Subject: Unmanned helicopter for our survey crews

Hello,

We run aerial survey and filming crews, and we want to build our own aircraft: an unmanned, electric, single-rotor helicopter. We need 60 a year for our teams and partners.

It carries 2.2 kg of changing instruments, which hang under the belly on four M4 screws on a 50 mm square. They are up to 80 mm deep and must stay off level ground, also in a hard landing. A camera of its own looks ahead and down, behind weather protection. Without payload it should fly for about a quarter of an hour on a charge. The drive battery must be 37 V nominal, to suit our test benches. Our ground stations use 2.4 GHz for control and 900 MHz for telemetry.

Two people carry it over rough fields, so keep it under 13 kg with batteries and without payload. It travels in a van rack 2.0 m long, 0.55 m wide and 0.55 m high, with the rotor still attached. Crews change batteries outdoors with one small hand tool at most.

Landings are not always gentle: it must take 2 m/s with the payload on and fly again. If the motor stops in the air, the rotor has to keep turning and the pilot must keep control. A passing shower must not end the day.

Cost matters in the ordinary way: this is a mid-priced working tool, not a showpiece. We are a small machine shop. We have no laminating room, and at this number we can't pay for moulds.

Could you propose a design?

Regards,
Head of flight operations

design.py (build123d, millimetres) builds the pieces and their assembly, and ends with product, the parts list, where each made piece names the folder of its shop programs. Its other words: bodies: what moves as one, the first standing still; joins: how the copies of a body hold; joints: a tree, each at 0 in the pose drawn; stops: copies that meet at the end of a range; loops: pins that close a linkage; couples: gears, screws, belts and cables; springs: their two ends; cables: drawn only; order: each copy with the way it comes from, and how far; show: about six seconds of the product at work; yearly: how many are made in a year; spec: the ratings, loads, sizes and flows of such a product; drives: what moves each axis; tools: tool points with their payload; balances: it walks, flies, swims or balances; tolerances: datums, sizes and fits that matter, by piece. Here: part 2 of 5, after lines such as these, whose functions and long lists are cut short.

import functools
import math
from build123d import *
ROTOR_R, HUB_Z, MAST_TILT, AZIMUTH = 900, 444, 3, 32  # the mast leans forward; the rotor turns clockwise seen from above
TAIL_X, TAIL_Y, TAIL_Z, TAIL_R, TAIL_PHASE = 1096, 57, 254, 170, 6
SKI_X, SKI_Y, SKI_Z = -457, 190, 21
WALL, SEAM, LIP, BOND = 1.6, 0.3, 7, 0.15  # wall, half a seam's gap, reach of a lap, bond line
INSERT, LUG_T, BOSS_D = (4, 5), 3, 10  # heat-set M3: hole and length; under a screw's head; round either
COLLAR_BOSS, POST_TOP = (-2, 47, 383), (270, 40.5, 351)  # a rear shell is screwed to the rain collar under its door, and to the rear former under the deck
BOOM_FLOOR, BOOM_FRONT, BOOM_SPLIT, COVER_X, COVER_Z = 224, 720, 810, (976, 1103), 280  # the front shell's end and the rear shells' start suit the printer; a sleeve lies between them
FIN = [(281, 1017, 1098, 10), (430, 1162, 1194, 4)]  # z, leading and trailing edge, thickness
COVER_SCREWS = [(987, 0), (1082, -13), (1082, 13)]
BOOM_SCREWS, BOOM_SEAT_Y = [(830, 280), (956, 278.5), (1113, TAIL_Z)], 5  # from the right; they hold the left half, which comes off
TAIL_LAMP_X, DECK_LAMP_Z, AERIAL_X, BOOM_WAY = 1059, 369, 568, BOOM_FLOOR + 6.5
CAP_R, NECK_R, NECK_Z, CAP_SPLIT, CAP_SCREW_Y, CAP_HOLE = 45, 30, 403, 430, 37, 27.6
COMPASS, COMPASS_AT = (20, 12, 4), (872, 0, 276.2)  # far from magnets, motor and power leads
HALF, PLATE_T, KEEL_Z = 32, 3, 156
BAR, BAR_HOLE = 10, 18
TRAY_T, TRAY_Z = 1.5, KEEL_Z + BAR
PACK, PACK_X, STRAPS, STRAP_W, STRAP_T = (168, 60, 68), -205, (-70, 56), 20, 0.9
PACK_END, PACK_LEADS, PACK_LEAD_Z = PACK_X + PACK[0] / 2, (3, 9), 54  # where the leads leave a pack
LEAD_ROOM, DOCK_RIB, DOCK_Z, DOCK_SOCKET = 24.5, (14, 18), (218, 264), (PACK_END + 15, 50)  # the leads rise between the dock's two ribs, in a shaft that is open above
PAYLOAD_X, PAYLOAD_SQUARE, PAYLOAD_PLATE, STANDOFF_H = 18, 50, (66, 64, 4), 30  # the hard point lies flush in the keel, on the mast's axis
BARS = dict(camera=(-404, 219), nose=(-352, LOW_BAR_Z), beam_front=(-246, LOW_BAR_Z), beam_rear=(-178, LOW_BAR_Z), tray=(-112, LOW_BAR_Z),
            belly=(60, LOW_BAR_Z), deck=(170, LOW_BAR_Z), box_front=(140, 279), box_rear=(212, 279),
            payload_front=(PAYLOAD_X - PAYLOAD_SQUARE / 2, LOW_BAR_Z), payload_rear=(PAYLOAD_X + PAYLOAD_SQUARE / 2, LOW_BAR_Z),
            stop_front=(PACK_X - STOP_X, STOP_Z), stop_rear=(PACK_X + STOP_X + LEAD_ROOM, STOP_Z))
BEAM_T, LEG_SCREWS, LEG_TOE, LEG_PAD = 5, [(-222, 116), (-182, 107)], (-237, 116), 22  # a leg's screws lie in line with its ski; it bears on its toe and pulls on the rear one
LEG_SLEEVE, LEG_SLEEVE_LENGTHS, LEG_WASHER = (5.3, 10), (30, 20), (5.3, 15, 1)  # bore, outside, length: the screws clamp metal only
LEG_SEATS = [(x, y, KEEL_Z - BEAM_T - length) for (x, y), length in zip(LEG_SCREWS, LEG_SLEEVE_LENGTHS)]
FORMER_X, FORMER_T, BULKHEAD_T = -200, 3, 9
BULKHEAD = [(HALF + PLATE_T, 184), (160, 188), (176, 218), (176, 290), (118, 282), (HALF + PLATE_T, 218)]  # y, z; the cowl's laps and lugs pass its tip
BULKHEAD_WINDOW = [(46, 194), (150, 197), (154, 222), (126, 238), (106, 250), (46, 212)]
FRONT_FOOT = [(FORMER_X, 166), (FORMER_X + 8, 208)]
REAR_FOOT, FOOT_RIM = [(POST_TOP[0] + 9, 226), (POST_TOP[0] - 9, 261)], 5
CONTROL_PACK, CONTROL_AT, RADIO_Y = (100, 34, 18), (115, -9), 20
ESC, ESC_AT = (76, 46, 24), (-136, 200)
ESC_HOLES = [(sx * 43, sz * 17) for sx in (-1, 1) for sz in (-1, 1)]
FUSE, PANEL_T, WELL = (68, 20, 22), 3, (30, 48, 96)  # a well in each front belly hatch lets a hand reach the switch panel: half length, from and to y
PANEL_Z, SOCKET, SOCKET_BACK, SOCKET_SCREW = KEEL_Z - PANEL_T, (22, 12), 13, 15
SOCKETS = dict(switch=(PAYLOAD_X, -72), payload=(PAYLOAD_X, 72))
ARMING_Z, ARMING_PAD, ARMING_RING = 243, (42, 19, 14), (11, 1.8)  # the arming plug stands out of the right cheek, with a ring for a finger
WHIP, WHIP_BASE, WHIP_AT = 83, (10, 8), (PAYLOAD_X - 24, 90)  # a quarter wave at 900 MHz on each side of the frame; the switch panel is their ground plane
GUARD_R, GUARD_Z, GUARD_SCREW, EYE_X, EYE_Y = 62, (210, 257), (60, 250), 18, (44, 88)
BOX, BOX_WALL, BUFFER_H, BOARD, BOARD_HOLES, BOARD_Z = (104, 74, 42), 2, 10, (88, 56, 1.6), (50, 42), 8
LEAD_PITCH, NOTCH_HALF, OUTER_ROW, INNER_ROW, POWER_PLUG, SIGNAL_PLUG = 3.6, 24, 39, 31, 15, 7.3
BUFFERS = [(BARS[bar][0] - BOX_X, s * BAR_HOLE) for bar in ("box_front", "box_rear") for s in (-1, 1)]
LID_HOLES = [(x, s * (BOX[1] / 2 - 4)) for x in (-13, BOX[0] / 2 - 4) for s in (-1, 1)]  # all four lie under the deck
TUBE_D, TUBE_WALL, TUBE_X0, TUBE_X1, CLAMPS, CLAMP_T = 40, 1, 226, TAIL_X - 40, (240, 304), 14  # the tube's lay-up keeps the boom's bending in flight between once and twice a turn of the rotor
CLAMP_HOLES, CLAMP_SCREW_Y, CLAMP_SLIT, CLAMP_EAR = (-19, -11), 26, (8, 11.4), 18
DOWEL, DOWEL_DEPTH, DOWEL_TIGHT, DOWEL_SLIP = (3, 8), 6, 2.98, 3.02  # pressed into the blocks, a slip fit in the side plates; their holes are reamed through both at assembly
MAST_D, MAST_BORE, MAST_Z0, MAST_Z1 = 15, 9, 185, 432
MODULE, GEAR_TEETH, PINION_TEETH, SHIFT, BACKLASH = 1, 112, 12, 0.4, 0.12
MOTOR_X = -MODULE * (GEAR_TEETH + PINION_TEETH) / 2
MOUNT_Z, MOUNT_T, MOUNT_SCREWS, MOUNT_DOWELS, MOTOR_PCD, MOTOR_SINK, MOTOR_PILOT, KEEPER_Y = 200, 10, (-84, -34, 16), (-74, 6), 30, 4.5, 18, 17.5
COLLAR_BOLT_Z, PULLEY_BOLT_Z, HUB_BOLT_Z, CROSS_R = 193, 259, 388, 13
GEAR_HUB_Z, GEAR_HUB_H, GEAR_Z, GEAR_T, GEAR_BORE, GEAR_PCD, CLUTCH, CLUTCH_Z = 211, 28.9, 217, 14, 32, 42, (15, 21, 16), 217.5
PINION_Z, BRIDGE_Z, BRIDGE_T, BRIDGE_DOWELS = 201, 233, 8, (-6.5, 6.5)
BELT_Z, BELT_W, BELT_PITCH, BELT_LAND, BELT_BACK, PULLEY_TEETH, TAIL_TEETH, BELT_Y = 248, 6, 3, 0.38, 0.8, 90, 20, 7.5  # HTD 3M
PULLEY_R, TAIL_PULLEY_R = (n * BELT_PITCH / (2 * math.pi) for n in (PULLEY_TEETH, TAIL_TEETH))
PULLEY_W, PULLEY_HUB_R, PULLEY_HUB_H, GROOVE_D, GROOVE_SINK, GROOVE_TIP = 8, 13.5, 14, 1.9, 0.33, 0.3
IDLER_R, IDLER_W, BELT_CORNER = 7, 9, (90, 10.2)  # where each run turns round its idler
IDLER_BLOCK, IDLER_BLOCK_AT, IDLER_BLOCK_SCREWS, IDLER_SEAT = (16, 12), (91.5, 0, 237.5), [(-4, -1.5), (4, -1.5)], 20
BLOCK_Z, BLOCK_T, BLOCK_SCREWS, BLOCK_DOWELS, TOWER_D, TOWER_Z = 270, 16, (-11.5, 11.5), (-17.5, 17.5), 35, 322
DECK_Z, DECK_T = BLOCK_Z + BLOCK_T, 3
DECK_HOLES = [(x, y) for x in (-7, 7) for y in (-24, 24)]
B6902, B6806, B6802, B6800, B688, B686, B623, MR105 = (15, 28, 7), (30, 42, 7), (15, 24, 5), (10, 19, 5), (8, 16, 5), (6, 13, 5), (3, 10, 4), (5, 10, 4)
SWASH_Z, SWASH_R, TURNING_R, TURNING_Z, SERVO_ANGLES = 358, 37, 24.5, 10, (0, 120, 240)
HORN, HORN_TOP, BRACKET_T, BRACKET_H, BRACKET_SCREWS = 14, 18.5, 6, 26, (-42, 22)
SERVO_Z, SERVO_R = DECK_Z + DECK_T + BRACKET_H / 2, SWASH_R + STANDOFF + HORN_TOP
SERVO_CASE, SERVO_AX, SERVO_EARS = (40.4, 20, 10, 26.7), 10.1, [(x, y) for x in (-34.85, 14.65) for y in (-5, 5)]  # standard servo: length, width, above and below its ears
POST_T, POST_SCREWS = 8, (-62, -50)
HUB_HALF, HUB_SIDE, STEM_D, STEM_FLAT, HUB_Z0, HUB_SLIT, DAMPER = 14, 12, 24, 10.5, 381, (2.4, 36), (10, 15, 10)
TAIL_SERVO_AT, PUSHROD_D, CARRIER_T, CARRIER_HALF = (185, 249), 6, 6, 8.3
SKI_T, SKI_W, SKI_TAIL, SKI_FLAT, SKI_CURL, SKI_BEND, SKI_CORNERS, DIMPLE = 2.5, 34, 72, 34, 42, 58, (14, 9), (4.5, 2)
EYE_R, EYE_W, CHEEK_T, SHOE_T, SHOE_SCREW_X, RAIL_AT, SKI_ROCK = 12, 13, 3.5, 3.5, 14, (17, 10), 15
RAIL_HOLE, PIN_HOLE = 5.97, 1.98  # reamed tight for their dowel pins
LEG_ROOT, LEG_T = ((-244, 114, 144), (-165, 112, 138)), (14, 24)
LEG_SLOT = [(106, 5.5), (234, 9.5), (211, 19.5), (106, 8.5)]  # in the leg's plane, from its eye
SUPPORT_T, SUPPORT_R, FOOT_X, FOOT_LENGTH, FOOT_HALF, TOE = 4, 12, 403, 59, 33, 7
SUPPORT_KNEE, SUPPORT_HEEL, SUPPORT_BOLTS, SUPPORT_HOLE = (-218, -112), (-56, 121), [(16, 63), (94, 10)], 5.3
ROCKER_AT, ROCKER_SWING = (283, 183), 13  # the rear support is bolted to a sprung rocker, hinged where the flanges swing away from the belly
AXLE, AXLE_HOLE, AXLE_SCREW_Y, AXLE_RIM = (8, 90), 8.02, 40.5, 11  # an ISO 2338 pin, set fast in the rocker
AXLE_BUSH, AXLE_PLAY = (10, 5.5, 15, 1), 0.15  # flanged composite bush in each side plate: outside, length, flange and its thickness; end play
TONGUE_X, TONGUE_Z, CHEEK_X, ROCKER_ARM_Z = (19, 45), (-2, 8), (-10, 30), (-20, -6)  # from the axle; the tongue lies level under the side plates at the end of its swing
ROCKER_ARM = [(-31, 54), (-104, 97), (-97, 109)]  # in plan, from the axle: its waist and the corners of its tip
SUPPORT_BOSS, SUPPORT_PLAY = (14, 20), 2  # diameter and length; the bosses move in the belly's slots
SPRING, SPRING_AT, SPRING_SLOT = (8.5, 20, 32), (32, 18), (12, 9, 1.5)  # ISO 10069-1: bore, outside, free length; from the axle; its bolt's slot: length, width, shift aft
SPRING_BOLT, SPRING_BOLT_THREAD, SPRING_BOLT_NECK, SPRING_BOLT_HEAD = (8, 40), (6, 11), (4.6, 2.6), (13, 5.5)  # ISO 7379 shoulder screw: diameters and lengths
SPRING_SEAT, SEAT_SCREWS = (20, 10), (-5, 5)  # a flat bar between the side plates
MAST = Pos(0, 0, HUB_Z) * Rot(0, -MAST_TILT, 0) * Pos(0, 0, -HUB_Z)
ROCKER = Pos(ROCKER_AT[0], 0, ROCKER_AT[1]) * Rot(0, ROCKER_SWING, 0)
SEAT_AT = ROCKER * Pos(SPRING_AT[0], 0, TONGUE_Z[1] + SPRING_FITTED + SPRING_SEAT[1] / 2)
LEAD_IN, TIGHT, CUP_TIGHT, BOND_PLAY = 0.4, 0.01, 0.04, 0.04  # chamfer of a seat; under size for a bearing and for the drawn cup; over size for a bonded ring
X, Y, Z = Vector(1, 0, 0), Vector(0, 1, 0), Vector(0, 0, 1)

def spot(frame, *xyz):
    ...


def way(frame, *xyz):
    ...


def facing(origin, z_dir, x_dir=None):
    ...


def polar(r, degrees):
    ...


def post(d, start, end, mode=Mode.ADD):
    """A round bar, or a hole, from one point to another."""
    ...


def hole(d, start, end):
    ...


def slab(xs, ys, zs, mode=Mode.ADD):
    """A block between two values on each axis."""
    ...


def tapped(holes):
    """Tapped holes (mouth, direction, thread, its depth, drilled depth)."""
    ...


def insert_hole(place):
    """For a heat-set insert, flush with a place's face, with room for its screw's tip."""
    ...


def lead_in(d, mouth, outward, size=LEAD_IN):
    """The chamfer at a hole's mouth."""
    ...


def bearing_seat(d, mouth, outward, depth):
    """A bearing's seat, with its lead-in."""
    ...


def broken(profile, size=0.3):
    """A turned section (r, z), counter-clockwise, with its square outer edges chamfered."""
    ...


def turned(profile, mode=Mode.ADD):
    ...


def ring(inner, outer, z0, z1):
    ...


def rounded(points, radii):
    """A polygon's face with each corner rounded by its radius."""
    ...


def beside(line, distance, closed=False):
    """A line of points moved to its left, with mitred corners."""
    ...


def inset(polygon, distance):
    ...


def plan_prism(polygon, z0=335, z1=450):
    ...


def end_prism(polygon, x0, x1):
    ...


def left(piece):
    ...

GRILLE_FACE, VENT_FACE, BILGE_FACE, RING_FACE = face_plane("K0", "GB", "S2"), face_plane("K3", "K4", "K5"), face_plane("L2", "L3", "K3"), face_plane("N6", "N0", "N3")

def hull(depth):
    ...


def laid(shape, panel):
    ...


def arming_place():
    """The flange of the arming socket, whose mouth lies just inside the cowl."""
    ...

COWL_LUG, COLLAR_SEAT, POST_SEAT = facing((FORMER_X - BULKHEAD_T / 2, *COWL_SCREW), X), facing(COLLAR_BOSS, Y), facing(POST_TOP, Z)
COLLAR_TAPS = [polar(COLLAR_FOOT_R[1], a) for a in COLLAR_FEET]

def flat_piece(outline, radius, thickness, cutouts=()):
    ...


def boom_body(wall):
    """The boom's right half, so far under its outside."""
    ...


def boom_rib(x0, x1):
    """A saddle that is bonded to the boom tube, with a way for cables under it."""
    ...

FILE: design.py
def make_boom_middle():
    """A sleeve between the front shell and the rear ones."""
    with BuildPart() as boom:
        add(boom_body(0))
        add(boom_body(WALL), mode=Mode.SUBTRACT)
        slab((BOOM_FRONT, BOOM_SPLIT), (-1, 60), (200, 400), Mode.INTERSECT)
        boom_rib(BOOM_FRONT, BOOM_FRONT + 4)
        boom_rib(BOOM_SPLIT - 4, BOOM_SPLIT)
        mirror(about=Plane.XZ)
    return boom.part


def cover_seat(x, y):
    return min(boom_body(0).find_intersection_points(Axis((x, abs(y) + 0.01, 400), -Z)), key=lambda hit: -hit[0].Z)[0].Z - 1


def cover_outline(gap):
    """The top cover in plan, with its round nose."""
    (x0, x1), half = COVER_X, 19 + gap
    return Pos(0, 0, COVER_Z) * rounded([(x0 - gap, -half), (x1 + gap, -half), (x1 + gap, half), (x0 - gap, half)], [17 + gap, 0, 0, 17 + gap])


def boom_rear(side):
    with BuildPart() as boom:
        add(boom_body(0))
        add(boom_body(WALL), mode=Mode.SUBTRACT)
        slab((300, BOOM_SPLIT), (-9, 60), (200, 400), Mode.SUBTRACT)
        boom_rib(BOOM_SPLIT, BOOM_SPLIT + 4)
        boom_rib(966, 970)
        extrude(cover_outline(SEAM), 20, dir=Z, mode=Mode.SUBTRACT)
        x, y = COVER_SCREWS[-1]
        add(boom_body(WALL / 2) & Solid.make_box(8, 30, 7, Plane((x - 4, y - 3.5, COVER_Z - 7))))  # lug for the cover
        hole(1.8, (x, y, COVER_Z + 1), (x, y, COVER_Z - 8))
        for x, z in BOOM_SCREWS:
            add(boom_body(WALL / 2) & Solid.make_cylinder(4.5, 40, Plane((x, 0, z), z_dir=Y)))
            hole(2.3 if side < 0 else 3.2, (x, -1, z), (x, 13, z))
            if side > 0:
                hole(6.2, (x, BOOM_SEAT_Y, z), (x, 40, z))
        if side < 0:
            x = COVER_SCREWS[0][0]
            add(boom_body(WALL / 2) & Solid.make_box(8, 40, 6, Plane((x - 4, 0, COVER_Z - 6))))
            slab((x - 4, x + 4), (-4, 1), (COVER_Z - 6, COVER_Z))
            hole(1.8, (x, 0, COVER_Z + 1), (x, 0, COVER_Z - 8))
        else:
            hole(B686[1] + 1, (TAIL_X, 0, TAIL_Z), (TAIL_X, 40, TAIL_Z))  # the tail bearings pass through it
            x, _, z = COMPASS_AT
            add(boom_body(WALL / 2) & Solid.make_box(COMPASS[0] + 4, 40, WALL, Plane((x - COMPASS[0] / 2 - 2, 0, z - WALL))))  # shelf for the compass
            slab((x - COMPASS[0] / 2 - 2, x + COMPASS[0] / 2 + 2), (-COMPASS[1] / 2, 1), (z - WALL, z))
        hole(TUBE_D + 0.3, (BOOM_SPLIT + 4, 0, TAIL_Z), (TUBE_X1, 0, TAIL_Z))
        hole(5, (TAIL_LAMP_X, 0, BOOM_FLOOR - 1), (TAIL_LAMP_X, 0, BOOM_FLOOR + 3))
    return boom.part


def make_boom_rear_right():
    return boom_rear(1)


def make_boom_rear_left():
    return left(boom_rear(-1))


def make_fin():
    """The tail's solid top cover with the swept fin on it."""
    with BuildPart() as fin:
        add(boom_body(0) & Solid.extrude(cover_outline(0), (0, 0, 30)))
        add(Solid.make_loft([Wire.make_polygon([(lead, 0, z), (lead, 0.6, z), (0.65 * lead + 0.35 * trail, t / 2, z), (0.3 * lead + 0.7 * trail, t / 2, z), (trail, 0.6, z), (trail, 0, z)])
                             for z, lead, trail, t in FIN], ruled=True))
        mirror(about=Plane.XZ)
        for x, y in COVER_SCREWS:
            hole(2.5, (x, y, COVER_Z - 1), (x, y, 290))
            hole(4.6, (x, y, cover_seat(x, y)), (x, y, 290))
    return fin.part


# ================================================================ hub cap
CAP_OUTSIDE = [(0, NECK_Z), (NECK_R, NECK_Z), (NECK_R, 411), (CAP_R - 2, 425), (CAP_R, CAP_SPLIT), (CAP_R, 459), (28, 466), (10, 470), (0, 470)]
CAP_RADII, CAP_RING = [0, 0, 8, 6, 6, 7, 60, 40, 0], 1.6


def cap_shell():
    inside = [(0, NECK_Z - 1), (NECK_R - WALL, NECK_Z - 1), *beside(CAP_OUTSIDE, WALL)[2:-1], (0, CAP_OUTSIDE[-1][1] - WALL)]
    for profile, mode in ((CAP_OUTSIDE, Mode.ADD), (inside, Mode.SUBTRACT)):
        revolve(rounded([(r, 0, z) for r, z in profile], CAP_RADII), Axis.Z, mode=mode)
    hole(CAP_HOLE, (-60, 0, HUB_Z), (60, 0, HUB_Z))


def cap_parting(play):
    """What belongs to the skirt: all below the split, and a tongue up to each grip."""
    half = CAP_HOLE / 2 - 0.2 + play
    return end_prism([(-60, 390), (60, 390), (60, CAP_SPLIT), (half, CAP_SPLIT), (half, HUB_Z - 2), (-half, HUB_Z - 2), (-half, CAP_SPLIT), (-60, CAP_SPLIT)], -60, 60)


def make_cap():
    with BuildPart() as cap:
        cap_shell()
        add(cap_parting(0.05), mode=Mode.SUBTRACT)
        post(21, (0, 0, HUB_Z + HUB_SIDE + CAP_RING), (0, 0, 469))  # bears on the hub through an O-ring
        post(16, (0, 0, HUB_Z + HUB_SIDE + 0.6), (0, 0, 469))
        hole(12, (0, 0, HUB_Z), (0, 0, 467))
        for s in (-1, 1):
            slab((-5, 5), (s * (HUB_SIDE + 0.3), s * (HUB_SIDE + 2.5)), (HUB_Z + 8, 468))  # keys on the hub's flats
            post(7, (0, s * CAP_SCREW_Y, CAP_SPLIT), (0, s * CAP_SCREW_Y, 459.5))
            slab((-1, 1), (s * CAP_SCREW_Y, s * (CAP_R - 1)), (CAP_SPLIT + 3, 456))
            hole(2.3, (0, s * CAP_SCREW_Y, CAP_SPLIT - 1), (0, s * CAP_SCREW_Y, CAP_SPLIT + 12))
    return cap.part


def make_cap_skirt():
    with BuildPart() as skirt:
        cap_shell()
        add(cap_parting(-0.15), mode=Mode.INTERSECT)
        slab((-42.6, 42.6), (-6, 6), (HUB_Z - HUB_SIDE - 5, HUB_Z - HUB_SIDE - 2))  # bridge under the hub
        post(STEM_D + 5, (0, 0, HUB_Z - HUB_SIDE - 6), (0, 0, HUB_Z - HUB_SIDE))
        hole(STEM_D + 0.4, (0, 0, NECK_Z), (0, 0, HUB_Z))
        for s in (-1, 1):
            post(9, (0, s * CAP_SCREW_Y, 423.5), (0, s * CAP_SCREW_Y, CAP_SPLIT))
            post(8, (0, s * (CAP_SCREW_Y - 1.5), 420.5), (0, s * (CAP_SCREW_Y - 1.5), CAP_SPLIT))
            hole(3.2, (0, s * CAP_SCREW_Y, NECK_Z), (0, s * CAP_SCREW_Y, CAP_SPLIT + 1))
            hole(6, (0, s * CAP_SCREW_Y, NECK_Z), (0, s * CAP_SCREW_Y, CAP_SPLIT - 4))
    return skirt.part


# ================================================================ landing gear
@functools.cache
def make_leg_right():
    eye, front, rear = Vector(SKI_X, SKI_Y, SKI_Z), Vector(LEG_ROOT[0]), Vector(LEG_ROOT[1])
    plane = Plane(eye, x_dir=rear - eye, z_dir=(rear - eye).cross(front - eye))
    front, rear = (plane.to_local_coords(p) for p in (front, rear))
    outline = [(4, -7), (rear.X + 30, 1), (front.X + 40, front.Y * 1.12), (4, 9)]
    half = lambda u: (LEG_T[0] + (LEG_T[1] - LEG_T[0]) * u / front.X) / 2
    stop = (SKI_Z - SKI_T - SHOE_T - 8 * math.sin(math.radians(SKI_ROCK))) / math.cos(math.radians(SKI_ROCK))
    with BuildPart() as leg:
        add(Solid.make_loft([plane * Wire.make_polygon([(u, v, s * (half(u) - bevel)) for u, v in inset(outline, edge)]) for s, bevel, edge in ((-1, 0, 3), (-1, 4, 0), (1, 4, 0), (1, 0, 3))], ruled=True))
        add(Solid.extrude(plane.offset(-20) * rounded(LEG_SLOT, 1.4), plane.z_dir * 40), mode=Mode.SUBTRACT)
        for s in (-1, 1):  # room for the ski's cheeks
            hole(40, (SKI_X, SKI_Y + s * EYE_W / 2, SKI_Z), (SKI_X, SKI_Y + s * 20, SKI_Z))
        post(2 * EYE_R, (SKI_X, SKI_Y - EYE_W / 2, SKI_Z), (SKI_X, SKI_Y + EYE_W / 2, SKI_Z))
        slab((SKI_X - 8, SKI_X + 8), (SKI_Y - EYE_W / 2, SKI_Y + EYE_W / 2), (SKI_Z - stop, SKI_Z))  # stops the ski both ways
        hole(8.2, (SKI_X, SKI_Y - 20, SKI_Z), (SKI_X, SKI_Y + 20, SKI_Z))
        add(hull(-0.02), mode=Mode.SUBTRACT)
        for x, y, z in LEG_SEATS:
            hole(LEG_SLEEVE[1] + 0.2, (x, y, 100), (x, y, 160))
            hole(LEG_WASHER[1] + 0.6, (x, y, 90), (x, y, z))
    return laid(leg.part, "leg")


def make_leg_left():
    return left(make_leg_right())


def make_ski():
    with BuildPart() as ski:
        with BuildSketch(Plane.XZ):
            with BuildLine():
                outer = CenterArc((-SKI_FLAT, SKI_CURL + SKI_T), SKI_CURL + SKI_T, 270, -SKI_BEND)
                inner = CenterArc((-SKI_FLAT, SKI_CURL + SKI_T), SKI_CURL, 270, -SKI_BEND)
                Line(outer @ 1, inner @ 1)
                Polyline(outer @ 0, (SKI_TAIL, 0), (SKI_TAIL, SKI_T), inner @ 0)
            make_face()
        extrude(amount=SKI_W / 2, both=True)
        fillet(ski.edges().filter_by(Axis.Z).group_by(Axis.X)[-1], SKI_CORNERS[1])
        fillet([e for e in ski.edges().filter_by(GeomType.LINE) if abs(e.length - SKI_T) < 0.01 and e.center().X < -SKI_FLAT - 20], SKI_CORNERS[0])
        for s in (-1, 1):
            with Locations(facing((s * SHOE_SCREW_X, 0, 0), -Z)):
                CounterSinkHole(1.7, 3.36, counter_sink_angle=90)
    return ski.part


CHEEK_Y = EYE_W / 2 + 0.65  # leaves room for a disc spring on each side, pressed by half its travel
SHOE_HOLES = [((s * SHOE_SCREW_X, 0, SKI_T), Z, 3, SHOE_T, SHOE_T) for s in (-1, 1)]


def make_ski_shoe():
    """The fork on the ski; its lug for the rail lies toward +y."""
    with BuildPart() as shoe:
        cheek = rounded([(-20, 0, SKI_T), (20, 0, SKI_T), (20, 0, SKI_T + SHOE_T + 1), (9, 0, 15), (7.5, 0, SKI_Z + 8), (-7.5, 0, SKI_Z + 8), (-9, 0, 15), (-20, 0, SKI_T + SHOE_T + 1)], [0, 0, 0, 6, 7, 7, 6, 0])
        extrude(cheek, CHEEK_Y + CHEEK_T, dir=Y, both=True)
        slab((-9, 9), (0, RAIL_AT[0] + 5), (SKI_T, RAIL_AT[1] + 5))
        slab((-30, 30), (-CHEEK_Y, CHEEK_Y), (SKI_T + SHOE_T, 40), Mode.SUBTRACT)
        hole(8, (0, -20, SKI_Z), (0, 20, SKI_Z))
        hole(RAIL_HOLE, (-30, *RAIL_AT), (30, *RAIL_AT))
        tapped(SHOE_HOLES)
    return shoe.part


SKI_PIN = 2 * (CHEEK_Y + CHEEK_T) - 0.05
SKI_HUB = broken([(0, -SKI_PIN), (3.98, -SKI_PIN), (3.98, 0), (13, 0), (13, 4), (11.5, 5.5), (0, 5.5)])
SKI_HUB_HOLES = [((0, 0, -SKI_PIN), Z, 4, 10, 13)]
SKI_HUB_DIMPLES = [(0, 0)] + [polar(7.8, 90 + 72 * k) for k in range(5)]
DIMPLE_Z = 5.5 - DIMPLE[1]
TRIM_TAPS = [((x, y, DIMPLE_Z), -Z, 2, DIMPLE_Z, DIMPLE_Z) for x, y in SKI_HUB_DIMPLES[1:]]


def make_ski_hub():
    with BuildPart() as hub:
        turned(SKI_HUB)
        for x, y in SKI_HUB_DIMPLES:
            hole(DIMPLE[0], (x, y, DIMPLE_Z), (x, y, 6))
        tapped(SKI_HUB_HOLES + TRIM_TAPS)
    return hub.part


def bent(frame, length, angle):
    """The bend of the rear support along a frame's x axis, and the frame of the flange beyond it."""
    axis = Axis((0, 0, SUPPORT_T + SUPPORT_R if angle > 0 else -SUPPORT_R), X * math.copysign(1, angle))
    section = Face(Wire.make_polygon([(0, 0, 0), (length, 0, 0), (length, 0, SUPPORT_T), (0, 0, SUPPORT_T)]))
    return frame * Solid.revolve(section, abs(angle), axis), frame * Pos(axis.position) * Rot(angle, 0, 0) * Pos(-axis.position)


@functools.cache
def support_layout():
    """The right half of the rear support: each flat's outline, with the frame, length and angle of the bend before it."""
    foot = facing((FOOT_X, FOOT_HALF, 0), Z, (*polar(1, -TOE), 0))
    blade = bent(foot, FOOT_LENGTH, 90)[1]
    outward, inward = -BILGE_FACE.z_dir, way(blade, 0, 0, 1)
    angle = -inward.get_angle(-outward)
    setback = (SUPPORT_R + SUPPORT_T) * math.tan(math.radians(-angle / 2))
    rise = way(blade, 0, 1, 0).dot(outward)
    knee = [Vector(u, (BILGE_FACE.origin - spot(blade, u, 0, SUPPORT_T)).dot(outward) / rise) for u in SUPPORT_KNEE]
    along = (knee[1] - knee[0]).normalized()
    knee = [p - Z.cross(along) * setback for p in knee]
    hinge, length = facing(knee[0], Z, along), (knee[1] - knee[0]).length
    heel = (SUPPORT_HEEL[0], SUPPORT_HEEL[1] - SUPPORT_T - SUPPORT_R)
    return [(foot, FOOT_LENGTH, 90, [(0, 0), (FOOT_LENGTH, 0), heel, tuple(knee[1])[:2], tuple(knee[0])[:2]]),
            (blade * hinge, length, angle, [(0, 0), (length, 0), (length, 10), (14, 77), (0, 77)])]


def support_bolts():
    hinge, length, angle, _ = support_layout()[1]
    return [bent(hinge, length, angle)[1] * facing((u, v, 0), -Z) for u, v in SUPPORT_BOLTS]


def make_rear_support():
    with BuildPart() as support:
        heel = spot(support_layout()[0][0], FOOT_LENGTH, 0, 0)
        add(plan_prism([(FOOT_X, 0), (heel.X, 0), (heel.X, heel.Y), (FOOT_X, FOOT_HALF)], 0, SUPPORT_T))
        for hinge, length, angle, outline in support_layout():
            bend, flange = bent(hinge, length, angle)
            add([bend, flange * plan_prism(outline, 0, SUPPORT_T)])
        for place in support_bolts():
            hole(SUPPORT_HOLE, spot(place, 0, 0, 1), spot(place, 0, 0, -SUPPORT_T - 1))
        mirror(about=Plane.XZ)
    return support.part


BOSS_SEATS = [ROCKER.inverse() * place * Pos(0, 0, -SUPPORT_T) for place in support_bolts()]
BOSS_TAPS = [(seat.position, way(seat, 0, 0, -1), 5, 13, 16) for seat in BOSS_SEATS]
CHEEK_IN, CHEEK_OUT = HALF + PLATE_T + AXLE_BUSH[3] + AXLE_PLAY, AXLE[1] / 2
AXLE_TAPS = [((0, s * AXLE_SCREW_Y, TONGUE_Z[1]), -Z, 3, 4.5, 4.5) for s in (-1, 1)]

def rocker_blank():
    """The right half, before its flank is cut."""
    (front, rear), (x0, x1), (length, width, shift) = TONGUE_X, CHEEK_X, SPRING_SLOT
    with BuildPart() as blank:
        with BuildSketch(Plane.XY.offset(TONGUE_Z[0])):
            add(rounded([(front, 0), (rear, 0), (rear, CHEEK_OUT + x1 - rear), (x1, CHEEK_OUT), (x0, CHEEK_OUT), (x0, CHEEK_IN), (front, CHEEK_IN)], [0, 0, 5, 0, 0, 0, 5.5]))
            with Locations((SPRING_AT[0] + shift, SPRING_AT[1])):
                SlotOverall(length, width, mode=Mode.SUBTRACT)
        extrude(amount=TONGUE_Z[1] - TONGUE_Z[0])
        slab(CHEEK_X, (CHEEK_IN, CHEEK_OUT), (ROCKER_ARM_Z[0], TONGUE_Z[0]))
        with BuildSketch(Plane.XY.offset(ROCKER_ARM_Z[0])):
            add(rounded([(x1, CHEEK_OUT), *ROCKER_ARM[::-1], (x0, CHEEK_IN)], [0, 2, 3, 40, 0]))
        extrude(amount=ROCKER_ARM_Z[1] - ROCKER_ARM_Z[0])
    return blank.part


def make_rocker():
    """Its arms carry the rear support, its cheeks the axle, and its tongue bears on the springs."""
    with BuildPart() as rocker:
        add(rocker_blank())
        split(bisect_by=Plane(BOSS_SEATS[0]).offset(-SUPPORT_BOSS[1]), keep=Keep.BOTTOM)  # room to swing inside the belly
        for seat in BOSS_SEATS:
            post(SUPPORT_BOSS[0], seat.position, spot(seat, 0, 0, -SUPPORT_BOSS[1]))
        slab((ROCKER_ARM[1][0], CHEEK_X[1]), (CHEEK_OUT, BOSS_SEATS[0].position.Y), (ROCKER_ARM_Z[1], 0), Mode.SUBTRACT)  # the bosses end flush with the arm
        tapped(BOSS_TAPS + AXLE_TAPS[1:])
        hole(AXLE_HOLE, (0, 0, 0), (0, CHEEK_OUT, 0))
        lead_in(AXLE_HOLE, (0, CHEEK_OUT, 0), Y)
        mirror(about=Plane.XZ)
    return rocker.part


SEAT_TAPS = [*[((0, s * SPRING_AT[1], -SPRING_SEAT[1] / 2), Z, SPRING_BOLT_THREAD[0], SPRING_SEAT[1], SPRING_SEAT[1]) for s in (-1, 1)],
             *[((x, s * HALF, 0), Y * -s, 4, 8, 10) for x in SEAT_SCREWS for s in (-1, 1)]]


def make_spring_seat():
    """The bolts that hang from it guide the springs, preload them and stop the rocker on its way back."""
    with BuildPart() as seat:
        Box(SPRING_SEAT[0], 2 * HALF, SPRING_SEAT[1])
        tapped(SEAT_TAPS)
    return seat.part


@functools.cache
def front_former():
    y = HALF + PLATE_T
    with BuildPart() as former:
        with BuildSketch(Plane.YZ.offset(FORMER_X)):
            Polygon(*BULKHEAD, align=None)
            add(rounded(BULKHEAD_WINDOW, 6), mode=Mode.SUBTRACT)
        extrude(amount=BULKHEAD_T / 2, both=True)
        add(hull(WALL + BOND), mode=Mode.INTERSECT)
        slab((FORMER_X - 12, FORMER_X + 12), (y, y + FORMER_T), (160, 228))
        for x, z in FRONT_FOOT:
            hole(3.4, (x, y - 1, z), (x, y + 4, z))
        hole(3.4, spot(COWL_LUG, 0, 0, -1), spot(COWL_LUG, 0, 0, BULKHEAD_T + 1))
    return former.part


def socket_seats(place):
    return [place * Pos(s * SOCKET_SCREW, 0, 0) for s in SIDES]


def socket_pocket(place, depth):
    """For a flanged socket and its leads."""
    add(place * Solid.extrude(plug_outline(0.3), (0, 0, -depth)), mode=Mode.SUBTRACT)
    for seat in socket_seats(place):
        insert_hole(seat)


def make_front_former_right():
    """Carries the arming socket."""
    place, (length, width, depth) = arming_place(), ARMING_PAD
    pad = oblong(-length / 2, length / 2, -width / 2, width / 2, 3)
    with BuildPart() as former:
        add(front_former())
        add(place * Solid.extrude(pad, (0, 0, 20)), mode=Mode.SUBTRACT)
        add(place * Solid.extrude(pad, (0, 0, -depth)))
        socket_pocket(place, 24)
    return former.part


def make_front_former_left():
    return left(front_former())


@functools.cache
def make_rear_former_right():
    """A post on the side plate that carries the rear shell."""
    y, (x, v, top), ((rear, low), (front, high)) = HALF + PLATE_T, POST_TOP, REAR_FOOT
    with BuildPart() as former:
        with BuildSketch(Plane.XZ.offset(-y)):
            add(oblong(front - FOOT_RIM, rear + FOOT_RIM, low - FOOT_RIM, high + FOOT_RIM, 4))
        extrude(amount=-FORMER_T)
        add(end_prism([(y, low), (y + FORMER_T, low), (y + 16, high), (2 * v - y, top), (y, top)], x - BULKHEAD_T / 2, x + BULKHEAD_T / 2))
        insert_hole(POST_SEAT)
        for u, z in REAR_FOOT:
            hole(3.4, (u, y - 1, z), (u, y + FORMER_T + 1, z))
    return former.part


def make_rear_former_left():
    return left(make_rear_former_right())


# ================================================================ frame
def on_plate(x, z):
    """Where a point of the leaning mast's frame lies on the side plates."""
    point = spot(MAST, x, 0, z)
    return point.X, point.Z


def ends(holes):
    """The tapped holes by which a block is screwed between the side plates."""
    return [((x, s * HALF, z), Y * -s, 3, 9, 11) for x, z in holes for s in (-1, 1)]


def oblong(x0, x1, y0, y1, r):
    return rounded([(x0, y0), (x1, y0), (x1, y1), (x0, y1)], r)


def disc(x, y, d):
    return Face(Wire.make_circle(d / 2, Plane((x, y, 0))))


def pinned(holes):
    """The dowel holes that locate a block between the side plates: mouth and direction."""
    return [((x, s * HALF, z), Y * -s) for x, z in holes for s in (-1, 1)]


def dowel_holes(holes):
    for mouth, along in holes:
        hole(DOWEL_TIGHT, mouth, Vector(mouth) + along * DOWEL_DEPTH)


MOUNT_MID, BRIDGE_MID, BLOCK_MID = MOUNT_Z + MOUNT_T / 2, BRIDGE_Z + BRIDGE_T / 2, BLOCK_Z + 6
BLOCK_HOLES = [on_plate(x, BLOCK_MID) for x in BLOCK_SCREWS]
DRIVE_SCREWS = [*[on_plate(x, MOUNT_MID) for x in MOUNT_SCREWS], on_plate(MOTOR_X, BRIDGE_MID), *BLOCK_HOLES]
FRAME_DOWELS = [*[on_plate(x, MOUNT_MID) for x in MOUNT_DOWELS], *[on_plate(MOTOR_X + x, BRIDGE_MID) for x in BRIDGE_DOWELS], *[on_plate(x, BLOCK_MID) for x in BLOCK_DOWELS]]
CLAMP_SCREWS = [(x, TAIL_Z + z) for x in CLAMPS for z in CLAMP_HOLES]
FRAME_SCREWS = [*DRIVE_SCREWS, *BARS.values(), *CLAMP_SCREWS, *[on_plate(IDLER_BLOCK_AT[0] + x, IDLER_BLOCK_AT[2] + z) for x, z in IDLER_BLOCK_SCREWS]]
GUARD_FEET = [on_plate(s * GUARD_SCREW[0], GUARD_SCREW[1]) for s in (-1, 1)]
TAIL_SERVO = facing((TAIL_SERVO_AT[0], -HALF - PLATE_T - 2.5, TAIL_SERVO_AT[1]), Y, X)  # its ears lie on the plate's outside
SEAT_HOLES = [(p.X, p.Z) for p in (spot(SEAT_AT, x, 0, 0) for x in SEAT_SCREWS)]
PLATE_TAPS = [*FRONT_FOOT, *REAR_FOOT, *[(ESC_AT[0] + x, ESC_AT[1] + z) for x, z in ESC_HOLES], *[(TAIL_SERVO_AT[0] + x, TAIL_SERVO_AT[1] + z) for x, z in SERVO_EARS], *GUARD_FEET]
ROCKER_NOSE, ROCKER_STOP = ROCKER_AT[0] + AXLE_RIM, ROCKER_AT[1] + TONGUE_Z[1]
PLATE_OUTLINE = [(-416, 214), (-380, KEEL_Z), (258, KEEL_Z), (ROCKER_NOSE, 175), (ROCKER_NOSE, ROCKER_STOP), (334, ROCKER_STOP), (337, 222), (318, 266),
                 (228, 266), (220, 287), on_plate(60, DECK_Z - 4), on_plate(-70, DECK_Z - 4), (-112, 244), (-302, 244), (-330, 230), (-410, 228)]
PLATE_WINDOWS = [
    [on_plate(*p) for p in ((-50, 214), (66, 214), (66, 240), (52, 243), (52, 254), (-50, 254))],  # with the mast drawn, main gear and pulley come out through it
    [(-373, 168), (-300, 172), (-300, 220), (-388, 218), (-396, 205)], [(-288, 172), (-214, 172), (-214, 224), (-288, 221)], [(-168, 174), (-104, 174), (-104, 226), (-168, 226)],
    [(-30, 166), (48, 166), (48, 196), (-30, 192)], [(68, 168), (158, 168), (176, 200), (176, 226), (100, 226), (68, 190)], [(208, 170), (254, 170), (266, 180), (266, 214), (214, 208)],
    [(80, 253), (132, 253), (132, 268), (122, 278), (80, 276)], [(254, 236), (290, 236), (290, 256), (254, 256)]]


def make_side_plate():
    x, z = TAIL_SERVO_AT
    x0 = x + SERVO_AX - SERVO_CASE[0]
    servo = rounded([(x0 - 0.3, z - 10.3), (x + SERVO_AX + 0.3, z - 10.3), (x + SERVO_AX + 0.3, z + 10.3), (x + 5, z + 10.3), (x + 5, z + 19), (x - 5, z + 19), (x - 5, z + 10.3), (x0 - 0.3, z + 10.3)], 0.8)
    holes = [disc(*p, d) for points, d in ((FRAME_SCREWS, 3.4), (SEAT_HOLES, 4.2), (PLATE_TAPS, 3), (FRAME_DOWELS, DOWEL_SLIP), ([ROCKER_AT], AXLE_BUSH[0])) for p in points]
    with BuildPart() as plate:
        add(flat_piece(PLATE_OUTLINE, 5, PLATE_T, [servo, *[rounded(w, 5) for w in PLATE_WINDOWS], *holes]))
        for face, outward in ((0, -Z), (PLATE_T, Z)):
            lead_in(AXLE_BUSH[0], (*ROCKER_AT, face), outward)
    return plate.part


BAR_TAPS = [((0, s * BAR_HOLE, BAR / 2), -Z, 3, BAR, BAR) for s in (-1, 1)] + ends([(0, 0)])


def make_cross_bar():
    with BuildPart() as bar:
        Box(BAR, 2 * HALF, BAR)
        tapped(BAR_TAPS)
    return bar.part


BEAM_TAPS = [(x, s * y) for s in (-1, 1) for x, y in LEG_SCREWS]
BEAM_HOLES = [(BARS[bar][0], s * BAR_HOLE) for bar in ("beam_front", "beam_rear") for s in (-1, 1)]


def make_leg_beam():
    """Its arms are solid: they twist as the legs spring."""
    (front, rear), edge = LEG_SCREWS, 10
    half = [(-254, HALF + PLATE_T), (LEG_TOE[0] - edge, LEG_TOE[1] + edge / 2), (front[0], front[1] + edge), (rear[0] + edge, rear[1] + edge), (-168, HALF + PLATE_T)]
    return flat_piece(half + [(x, -y) for x, y in half[::-1]], 8, BEAM_T, [oblong(-234, -190, -22, 22, 10)] + [disc(*p, 5) for p in BEAM_TAPS] + [disc(*p, 3.4) for p in BEAM_HOLES])


def tray(bars, reach, windows, slots=()):
    xs = [BARS[bar][0] for bar in bars]
    return flat_piece([(xs[0] - reach, -31), (xs[1] + reach, -31), (xs[1] + reach, 31), (xs[0] - reach, 31)], 4, TRAY_T,
                      [disc(x, s * BAR_HOLE, 3.4) for x in xs for s in (-1, 1)] + [oblong(x0, x1, -12, 12, 6) for x0, x1 in windows] + list(slots))


def strap_slots(x, y, width):
    return [Pos(x, y + s * (width / 2 + 1)) * oblong(-STRAP_W / 2 - 1.5, STRAP_W / 2 + 1.5, -1, 1, 0.9) for s in (-1, 1)]


def make_battery_tray():
    slots = [slot for x in STRAPS for slot in strap_slots(PACK_X + x, 0, PACK[1])]
    return tray(("nose", "tray"), 6, [(-340, -290), (-235, -190), (-165, -125)], slots)


DOCK_SEATS = [facing((DOCK_SOCKET[0], s * DOCK_SOCKET[1], DOCK_Z[1]), Z, Y * s) for s in (-1, 1)]


def make_pack_dock():
    """Its ribs pass the packs' thrust to the rear stop bar, and its wings carry their sockets."""
    (x, z), (z0, z1), (length, width, _) = BARS["stop_rear"], DOCK_Z, ARMING_PAD
    with BuildPart() as dock:
        slab((PACK_END + 0.5, x - BAR / 2), DOCK_RIB, (z0, z1))
        slab((x - BAR / 2 - 3, x - BAR / 2), (DOCK_RIB[0], BAR_HOLE + BAR / 2), (z, z1))
        slab((x - BAR / 2, x + BAR / 2), (0, BAR_HOLE + BAR / 2), (z + BAR / 2, z + BAR / 2 + LUG_T))
        with BuildSketch(Plane.XY.offset(z1)):
            add(oblong(DOCK_SOCKET[0] - width / 2, x - BAR / 2, DOCK_RIB[0], DOCK_SOCKET[1] + length / 2, 2))
        extrude(amount=-INSERT[1] - 2)
        socket_pocket(DOCK_SEATS[1], SOCKET_BACK)
        hole(3.4, (x, BAR_HOLE, z), (x, BAR_HOLE, z1))
        mirror(about=Plane.XZ)
    return dock.part


def make_equipment_tray():
    return tray(("belly", "deck"), 7, [], strap_slots(*CONTROL_AT, CONTROL_PACK[1]))


STANDOFFS = [(BARS[bar][0] - PAYLOAD_X, s * BAR_HOLE) for bar in ("payload_front", "payload_rear") for s in (-1, 1)]
PAYLOAD_TAPS = [(sx * PAYLOAD_SQUARE / 2, sy * PAYLOAD_SQUARE / 2) for sx in (-1, 1) for sy in (-1, 1)]
PANEL_TAPS = [(x - PAYLOAD_X, y + s * SOCKET_SCREW) for x, y in SOCKETS.values() for s in (-1, 1)] + [(WHIP_AT[0] - PAYLOAD_X, s * WHIP_AT[1]) for s in (-1, 1)]


def make_payload_plate():
    """The hard point: four M4 on a square of 50 take a gimbal or another load from below."""
    with BuildPart() as plate:
        with BuildSketch():
            RectangleRounded(*PAYLOAD_PLATE[:2], 4)
            RectangleRounded(28, 36, 6, mode=Mode.SUBTRACT)
            with Locations(*PAYLOAD_TAPS):
                Circle(2, mode=Mode.SUBTRACT)
        extrude(amount=PAYLOAD_PLATE[2])
        with Locations(*[facing((x, y, 0), -Z) for x, y in STANDOFFS]):
            CounterSinkHole(1.7, 3.36, counter_sink_angle=90)
    return plate.part


def make_switch_panel():
    """Roofs both wells: the control switch on the left, the payload's socket on the right."""
    x, y = WELL[0] + 3, WELL[2] + 3
    a, b = SOCKET[1] / 2 + 0.3, SOCKET[0] / 2 + 0.3
    windows = [Pos(u - PAYLOAD_X, v) * oblong(-a, a, -b, b, 0.5) for u, v in SOCKETS.values()] + [oblong(-16, 16, -38, 38, 6)]
    return flat_piece([(-x, -y), (x, -y), (x, y), (-x, y)], 8, PANEL_T, windows + [disc(*p, 3.4) for p in STANDOFFS] + [disc(*p, 3) for p in PANEL_TAPS])


CLAMP_R = TUBE_D / 2 + 4
CLAMP_TAPS = ends([(0, z) for z in CLAMP_HOLES]) + [((0, CLAMP_SCREW_Y, CLAMP_SLIT[0]), -Z, 4, 8, 11)]


def make_boom_clamp():
    """Its screw is reached from above, through the deck; the belt is tensioned by drawing the boom aft in the clamps, and the pushrod's eyes are then screwed to length."""
    with BuildPart() as clamp:
        with BuildSketch(Plane.YZ):
            add(rounded([(-HALF, -CLAMP_R), (HALF, -CLAMP_R), (HALF, 10), (HALF - 2, 10), (HALF - 2, CLAMP_EAR), (17.5, CLAMP_EAR), (9.5, CLAMP_R), (-CLAMP_R, CLAMP_R), (-CLAMP_R, -3), (-HALF, -3)],
                        [0, 0, 0, 0, 0, 4, 12, 23, 3.5, 0]))
            Circle(TUBE_D / 2, mode=Mode.SUBTRACT)
        extrude(amount=CLAMP_T / 2, both=True)
        lead_in(TUBE_D, (CLAMP_T / 2, 0, 0), X)
        slab((-10, 10), (5, 40), CLAMP_SLIT, Mode.SUBTRACT)
        tapped(CLAMP_TAPS)
        hole(4.5, (0, CLAMP_SCREW_Y, CLAMP_SLIT[1]), (0, CLAMP_SCREW_Y, CLAMP_EAR))
    return clamp.part


def make_gear_guard():
    """Covers the main gear where it stands out of a side plate; the leads run through its eye."""
    (z0, z1), (x, z), y = GUARD_Z, GUARD_SCREW, HALF + PLATE_T
    with BuildPart() as guard:
        post(2 * GUARD_R, (0, 0, z0), (0, 0, z1))
        slab((-x - 5, x + 5), (y, y + FORMER_T), (z - 5, z1))
        hole(2 * (GUARD_R - WALL), (0, 0, z0 + WALL), (0, 0, z1 - 3))
        slab((-70, 70), (-70, y), (z0, z1), Mode.SUBTRACT)
        with BuildSketch(Plane.YZ.offset(EYE_X)):
            add(oblong(*EYE_Y, z1 - 2, 282, 3))
            add(oblong(50, 83, z1 + 3, 277.5, 4), mode=Mode.SUBTRACT)
        extrude(amount=4, both=True)
        for s in (-1, 1):
            hole(3.4, (s * x, y, z), (s * x, y + FORMER_T, z))
    return guard.part


BOARD_SCREWS = [(sx * BOARD_HOLES[0] / 2, sy * BOARD_HOLES[1] / 2) for sx in (-1, 1) for sy in (-1, 1)]
BOX_TAPS = [((x, y, BOX[2]), -Z, 3, 8, 10) for x, y in LID_HOLES] + [((x, y, BOARD_Z), -Z, 3, BOARD_Z, BOARD_Z) for x, y in BOARD_SCREWS]


def make_avionics_box():
    x, y = BOX[0] / 2 - BOX_WALL, BOX[1] / 2 - BOX_WALL
    with BuildPart() as box:
        with BuildSketch():
            RectangleRounded(*BOX[:2], 4)
        extrude(amount=BOX[2])
        boss = LID_HOLES[0][0]
        half = [(x, y - 11), (x - 11, y), (boss + 11, y), (boss, y - 7), (boss - 11, y), (-x, y)]
        room = half + [(a, -b) for a, b in half[::-1]]
        extrude(Pos(0, 0, BOX_WALL) * rounded(room, 5), BOX[2], dir=Z, mode=Mode.SUBTRACT)
        for a, b in BOARD_SCREWS:
            post(6.5, (a, b, 1), (a, b, BOARD_Z))
        for a, b in BUFFERS:
            hole(3.4, (a, b, -1), (a, b, 3))
        slab((-60, 60), (-NOTCH_HALF, NOTCH_HALF), (BOX[2] - 10, BOX[2]), Mode.SUBTRACT)  # cable ways
        tapped(BOX_TAPS)
    return box.part


def make_avionics_lid():
    x, y = BOX[0] / 2, BOX[1] / 2
    return flat_piece([(-x, -y), (x, -y), (x, y), (-x, y)], 4, TRAY_T, [disc(*p, 3.4) for p in LID_HOLES])


def make_flight_board():
    x, y = BOARD[0] / 2, BOARD[1] / 2
    return flat_piece([(-x, -y), (x, -y), (x, y), (-x, y)], 2, BOARD[2], [disc(*p, 3.2) for p in BOARD_SCREWS])


# ================================================================ main drive
MOTOR_HOLES = [(MOTOR_X + polar(MOTOR_PCD / 2, 90 * k)[0], polar(MOTOR_PCD / 2, 90 * k)[1]) for k in range(4)]  # the inner one is reached through the main gear
MOUNT_TAPS = ends([(x, MOUNT_T / 2) for x in MOUNT_SCREWS]) + [((0, s * KEEPER_Y, 0), Z, 3, MOUNT_T, MOUNT_T) for s in (-1, 1)]
MOUNT_PINS = pinned([(x, MOUNT_T / 2) for x in MOUNT_DOWELS])


def make_motor_mount():
    """Carries the motor and the mast's lower bearing, so that one set-up fixes the gears' distance."""
    with BuildPart() as mount:
        with BuildSketch():
            add(oblong(-90, 22, -HALF, HALF, 0))
            add([oblong(-38, -20, -17, 17, 5), disc(0, 0, B6902[1] - 3), *[disc(*p, 4.5) for p in MOTOR_HOLES]], mode=Mode.SUBTRACT)
        extrude(amount=MOUNT_T)
        bearing_seat(B6902[1] - TIGHT, (0, 0, 0), -Z, B6902[2])
        bearing_seat(MOTOR_PILOT, (MOTOR_X, 0, 0), -Z, MOUNT_T)  # centres the motor's spigot
        dowel_holes(MOUNT_PINS)
        for x, y in MOTOR_HOLES:
            hole(8, (x, y, MOUNT_T - MOTOR_SINK), (x, y, MOUNT_T))
        tapped(MOUNT_TAPS)
    return mount.part


BLOCK_TAPS = ends([(x, BLOCK_MID - BLOCK_Z) for x in BLOCK_SCREWS]) + [((x, y, BLOCK_T), -Z, 3, BLOCK_T, BLOCK_T) for x, y in DECK_HOLES]
BLOCK_PINS = pinned([(x, BLOCK_MID - BLOCK_Z) for x in BLOCK_DOWELS])


def make_mast_block():
    top = TOWER_Z - BLOCK_Z
    with BuildPart() as block:
        slab((-21, 21), (-HALF, HALF), (0, BLOCK_T))
        post(TOWER_D, (0, 0, BLOCK_T), (0, 0, top))
        hole(B6902[1] - 3, (0, 0, 0), (0, 0, top))
        bearing_seat(B6902[1] - TIGHT, (0, 0, top), Z, B6902[2])
        tapped(BLOCK_TAPS)
        dowel_holes(BLOCK_PINS)
    return block.part


BRIDGE_TAPS, BRIDGE_PINS = ends([(0, BRIDGE_T / 2)]), pinned([(x, BRIDGE_T / 2) for x in BRIDGE_DOWELS])
BRIDGE_WAYS, BRIDGE_WAY_D = [(0, s * MOTOR_PCD / 2, 0) for s in (-1, 1)], 8  # two of the motor's screws come out through these


def make_pinion_bridge():
    with BuildPart() as bridge:
        slab((-10, 10), (-HALF, HALF), (0, BRIDGE_T))
        hole(B686[1] - 2, (0, 0, 0), (0, 0, BRIDGE_T))
        bearing_seat(B686[1] - TIGHT, (0, 0, 0), -Z, B686[2])
        for x, y, _ in BRIDGE_WAYS:
            hole(BRIDGE_WAY_D, (x, y, 0), (x, y, BRIDGE_T))
        tapped(BRIDGE_TAPS)
        dowel_holes(BRIDGE_PINS)
    return bridge.part


MAST_PROFILE = broken(ring(MAST_BORE, MAST_D, 0, MAST_Z1 - MAST_Z0))
MAST_HOLES = [z - MAST_Z0 for z in (COLLAR_BOLT_Z, PULLEY_BOLT_Z, HUB_BOLT_Z)]


def make_mast():
    with BuildPart() as mast:
        turned(MAST_PROFILE)
        for z in MAST_HOLES:
            hole(4.1, (0, -9, z), (0, 9, z))
    return mast.part


def cross_bolt(z):
    """A countersunk M4 through hub and mast, tapped in the far wall."""
    hole(4, (0, -CROSS_R - 1, z), (0, 0, z))
    hole(4.1, (0, 0, z), (0, CROSS_R + 1, z))
    with Locations(facing((0, CROSS_R + 1, z), Y)):
        Cone(2, 5.8, 3.8, align=(Align.CENTER, Align.CENTER, Align.MAX), mode=Mode.SUBTRACT)


SLIP = MAST_D / 2 + 0.01
COLLAR = broken([(SLIP, -6), (CROSS_R, -6), (CROSS_R, 6), (9.5, 6), (9.5, MOUNT_Z - COLLAR_BOLT_Z), (SLIP, MOUNT_Z - COLLAR_BOLT_Z)])
SPACER = broken(ring(MAST_D + 0.1, 17.8, 0, GEAR_HUB_Z - MOUNT_Z - B6902[2]))  # bears on inner rings only
CUP_R, GEAR_SEAT_R, CUP_TOP = (CLUTCH[1] - CUP_TIGHT) / 2, (B6802[1] - TIGHT) / 2, CLUTCH_Z + CLUTCH[2] - GEAR_HUB_Z
GEAR_HUB = broken([(GEAR_SEAT_R, 0), (GEAR_PCD / 2 + 4, 0), (GEAR_PCD / 2 + 4, GEAR_Z - GEAR_HUB_Z), (GEAR_BORE / 2 - 0.02, GEAR_Z - GEAR_HUB_Z), (GEAR_BORE / 2 - 0.02, GEAR_HUB_H),
                   (GEAR_SEAT_R, GEAR_HUB_H), (GEAR_SEAT_R, GEAR_HUB_H - B6802[2])])[:-1] + [  # a bearing at each end, and between them the freewheel against a lip
    (GEAR_SEAT_R, GEAR_HUB_H - B6802[2]), (9.5, GEAR_HUB_H - B6802[2]), (9.5, CUP_TOP), (CUP_R, CUP_TOP), (CUP_R, B6802[2]), (GEAR_SEAT_R, B6802[2])]
GEAR_HOLES = [polar(GEAR_PCD / 2, 90 * k) for k in range(4)]
GEAR_HUB_TAPS = [((x, y, GEAR_Z - GEAR_HUB_Z), -Z, 3, 6, 6) for x, y in GEAR_HOLES]
GEAR_BLANK = ring(GEAR_BORE, MODULE * (GEAR_TEETH + 2 - 2 * SHIFT), 0, GEAR_T)
PINION_FROM, PINION_TO, PINION_SET_Z = GEAR_Z - 1 - PINION_Z, GEAR_Z + GEAR_T + 1 - PINION_Z, 3.5
PINION_TIP = MODULE * (PINION_TEETH + 2 + 2 * SHIFT) / 2
PINION_BLANK = [(3, 0), (6.5, 0), (6.5, 7), (4.9, 7), (4.9, PINION_FROM), (PINION_TIP, PINION_FROM), (PINION_TIP, PINION_TO), (3, PINION_TO)]
PINION_TAPS = [((6.5, 0, PINION_SET_Z), -X, 4, 4.5, 4.5)]


def make_mast_collar():
    with BuildPart() as collar:
        turned(COLLAR)
        cross_bolt(0)
    return collar.part


def make_gear_spacer():
    with BuildPart() as spacer:
        turned(SPACER)
    return spacer.part


def make_gear_hub():
    with BuildPart() as hub:
        turned(GEAR_HUB)
        tapped(GEAR_HUB_TAPS)
    return hub.part


def involute(teeth, shift):
    """The outline of a spur gear, 20 degrees, with a tooth on +x."""
    pitch, angle = MODULE * teeth / 2, math.radians(20)
    base, root, tip = pitch * math.cos(angle), pitch + MODULE * (shift - 1.25), pitch + MODULE * (shift + 1)
    roll = lambda r: math.tan(math.acos(min(base / r, 1))) - math.acos(min(base / r, 1))
    half = lambda r: math.degrees((MODULE * (math.pi / 2 + 2 * shift * math.tan(angle)) - BACKLASH) / (2 * pitch) + roll(pitch) - roll(r))
    low = max(base, root)
    edges = []
    for a in (360 * k / teeth for k in range(teeth)):
        for s in (-1, 1):
            edges.append(Edge.make_three_point_arc(*[polar(r, a + s * half(r)) for r in (low, (low + tip) / 2, tip)]))
            if low > root:
                edges.append(Edge.make_line(polar(root, a + s * half(low)), polar(low, a + s * half(low))))
        edges += [Edge.make_line(polar(tip, a - half(tip)), polar(tip, a + half(tip))), Edge.make_line(polar(root, a + half(low)), polar(root, a + 360 / teeth - half(low)))]
    return Face(Wire(edges))


def make_main_gear():
    with BuildPart() as gear:
        with BuildSketch():
            add(involute(GEAR_TEETH, -SHIFT))
            Circle(GEAR_BLANK[0][0], mode=Mode.SUBTRACT)
            with PolarLocations(39, 8, 22.5):
                Circle(10.5, mode=Mode.SUBTRACT)
            with Locations(*GEAR_HOLES):
                Circle(1.7, mode=Mode.SUBTRACT)
        extrude(amount=GEAR_T)
        lead_in(2 * GEAR_BLANK[0][0], (0, 0, GEAR_T), Z)
    return gear.part


def make_pinion():
    with BuildPart() as pinion:
        turned([*PINION_BLANK[:5], (3, PINION_FROM)])
        with BuildSketch(Plane.XY.offset(PINION_FROM)):
            add(involute(PINION_TEETH, SHIFT))
            Circle(3, mode=Mode.SUBTRACT)
        extrude(amount=PINION_TO - PINION_FROM)
        tapped(PINION_TAPS)
    return pinion.part


PULLEY_TOP = PULLEY_W / 2 + PULLEY_HUB_H
PULLEY_BLANK = [(SLIP + 0.3, -PULLEY_W / 2), (PULLEY_R - BELT_LAND, -PULLEY_W / 2), (PULLEY_R - BELT_LAND, PULLEY_W / 2), (PULLEY_HUB_R, PULLEY_W / 2), (PULLEY_HUB_R, PULLEY_TOP),
                (SLIP + 0.3, PULLEY_TOP), (SLIP, PULLEY_TOP - 0.3), (SLIP, 0.3 - PULLEY_W / 2)]


def groove_shape(radius):
    """An HTD 3M groove on +x: the centre of its round, and radius and angle of the centres of its two tip radii."""
    deep, tip, apart = radius - BELT_LAND - GROOVE_SINK, radius - BELT_LAND - GROOVE_TIP, GROOVE_D / 2 + GROOVE_TIP
    return deep, tip, math.degrees(math.acos((deep ** 2 + tip ** 2 - apart ** 2) / (2 * deep * tip)))


def belt_grooves(radius, teeth, z0, z1):
    deep, tip, angle = groove_shape(radius)
    sides = []
    for s in (-1, 1):
        centre = Vector(polar(tip, s * angle))
        inward, outward = (Vector(deep, 0) - centre).normalized(), centre.normalized()
        sides.append([centre + v * GROOVE_TIP for v in (inward, (inward + outward).normalized(), outward)] + [centre + outward])
    a, b = sides
    groove = Face(Wire([Edge.make_three_point_arc(a[0], (deep - GROOVE_D / 2, 0), b[0]), Edge.make_three_point_arc(*a[:3]), Edge.make_three_point_arc(*b[:3]),
                        Edge.make_line(a[2], a[3]), Edge.make_line(a[3], b[3]), Edge.make_line(b[3], b[2])]))
    add([Rot(0, 0, 360 * k / teeth) * Solid.extrude(Pos(0, 0, z0) * groove, (0, 0, z1 - z0)) for k in range(teeth)], mode=Mode.SUBTRACT)


def make_front_pulley():
    with BuildPart() as pulley:
        turned(PULLEY_BLANK)
        belt_grooves(PULLEY_R, PULLEY_TEETH, -PULLEY_W / 2, PULLEY_W / 2)
        with PolarLocations(27, 6):
            Cylinder(11, PULLEY_W, mode=Mode.SUBTRACT)
        cross_bolt(PULLEY_BOLT_Z - BELT_Z)
    return pulley.part


BELT_LEAVE = math.degrees(math.atan2(BELT_CORNER[1], BELT_CORNER[0]) + math.acos(PULLEY_R / math.hypot(*BELT_CORNER)))


def belt_run(side):
    """Where a run leaves the front pulley, where it turns, and where it meets the tail pulley."""
    return (spot(MAST, *polar(PULLEY_R, side * BELT_LEAVE), BELT_Z), spot(MAST, BELT_CORNER[0], side * BELT_CORNER[1], BELT_Z),
            Vector(TAIL_X, BELT_Y, TAIL_Z + side * TAIL_PULLEY_R))


def idler_place(side):
    """Its axis is square to both straights of its run, so that the belt is not kinked between the leaning mast and the level boom."""
    start, corner, end = belt_run(side)
    u, v = (corner - start).normalized(), (end - corner).normalized()
    return facing(corner + (v - u).normalized() * ((IDLER_R + BELT_BACK) / math.cos(math.radians(u.get_angle(v)) / 2)), u.cross(v) * side, v)


IDLERS, IDLER_BLOCK_PLACE = [idler_place(s) for s in (-1, 1)], MAST * Pos(IDLER_BLOCK_AT)
IDLER_SEATS = [IDLER_BLOCK_PLACE.inverse() * place * Pos(0, 0, -IDLER_W / 2) for place in IDLERS]
IDLER_TAPS = [(seat.position, way(seat, 0, 0, -1), 3, 8, 9.5) for seat in IDLER_SEATS]


def make_idler_block():
    with BuildPart() as block:
        Box(IDLER_BLOCK[0], 2 * HALF, IDLER_BLOCK[1])
        for seat in IDLER_SEATS:
            hole(IDLER_SEAT, seat.position, spot(seat, 0, 0, 6))
        tapped(IDLER_TAPS + ends(IDLER_BLOCK_SCREWS))
    return block.part

# ================================================================ servos and swashplate
SERVO_SEATS = [Rot(0, 0, a) * facing((SERVO_R, HORN, SERVO_Z), -X, Y) for a in SERVO_ANGLES]  # in the mast's frame
BRACKET_FEET = [tuple(spot(seat, x, 0, -BRACKET_T / 2))[:2] for seat in SERVO_SEATS for x in BRACKET_SCREWS]
KNEE_Z = HUB_BOLT_Z
ANCHOR_X, ANCHOR_Z = -SWASH_R - TURNING_R, SWASH_Z - (KNEE_Z - SWASH_Z - TURNING_Z)  # the fixed scissor is built of the same pieces as the driver
POST_FEET = [(x, STEM_FLAT - POST_T / 2) for x in POST_SCREWS]
BRACKET_TAPS = [((x, y, 0), -Z, 3, BRACKET_T, BRACKET_T) for x, y in SERVO_EARS] + [((x, BRACKET_H / 2, -BRACKET_T / 2), -Y, 3, 8, 10) for x in BRACKET_SCREWS]


def make_servo_deck():
    outline = [tuple(spot(seat, x, 0, -BRACKET_T - 3))[:2] for seat in SERVO_SEATS for x in (BRACKET_SCREWS[0] - 7, BRACKET_SCREWS[1] + 7)]
    windows = [Rot(0, 0, a) * oblong(30, 54, -16, 26, 6) for a in SERVO_ANGLES]
    return flat_piece(outline, 5, DECK_T, [disc(0, 0, TOWER_D + 0.3), *windows, *[disc(*p, 3.4) for p in DECK_HOLES + BRACKET_FEET + POST_FEET], *[disc(*p, 3) for p in COLLAR_TAPS]])


def make_servo_bracket():
    with BuildPart() as bracket:
        with BuildSketch():
            add(oblong(BRACKET_SCREWS[0] - 4, BRACKET_SCREWS[1] + 4, -BRACKET_H / 2, BRACKET_H / 2, 0))
            add(oblong(SERVO_AX - SERVO_CASE[0] - 0.5, SERVO_AX + 0.5, -10.5, 10.5, 2.1), mode=Mode.SUBTRACT)
            add(oblong(0, SERVO_AX + 6, -2.15, 2.15, 2.1), mode=Mode.SUBTRACT)  # lets the lead and its grommet through
        extrude(amount=-BRACKET_T)
        tapped(BRACKET_TAPS)
    return bracket.part


POST_H = ANCHOR_Z - DECK_Z - DECK_T
POST_TAPS = [((x, 0, POST_T / 2), Y, 3, 8, 10) for x in POST_SCREWS] + [((ANCHOR_X, POST_H, POST_T), -Z, 4, POST_T, POST_T)]
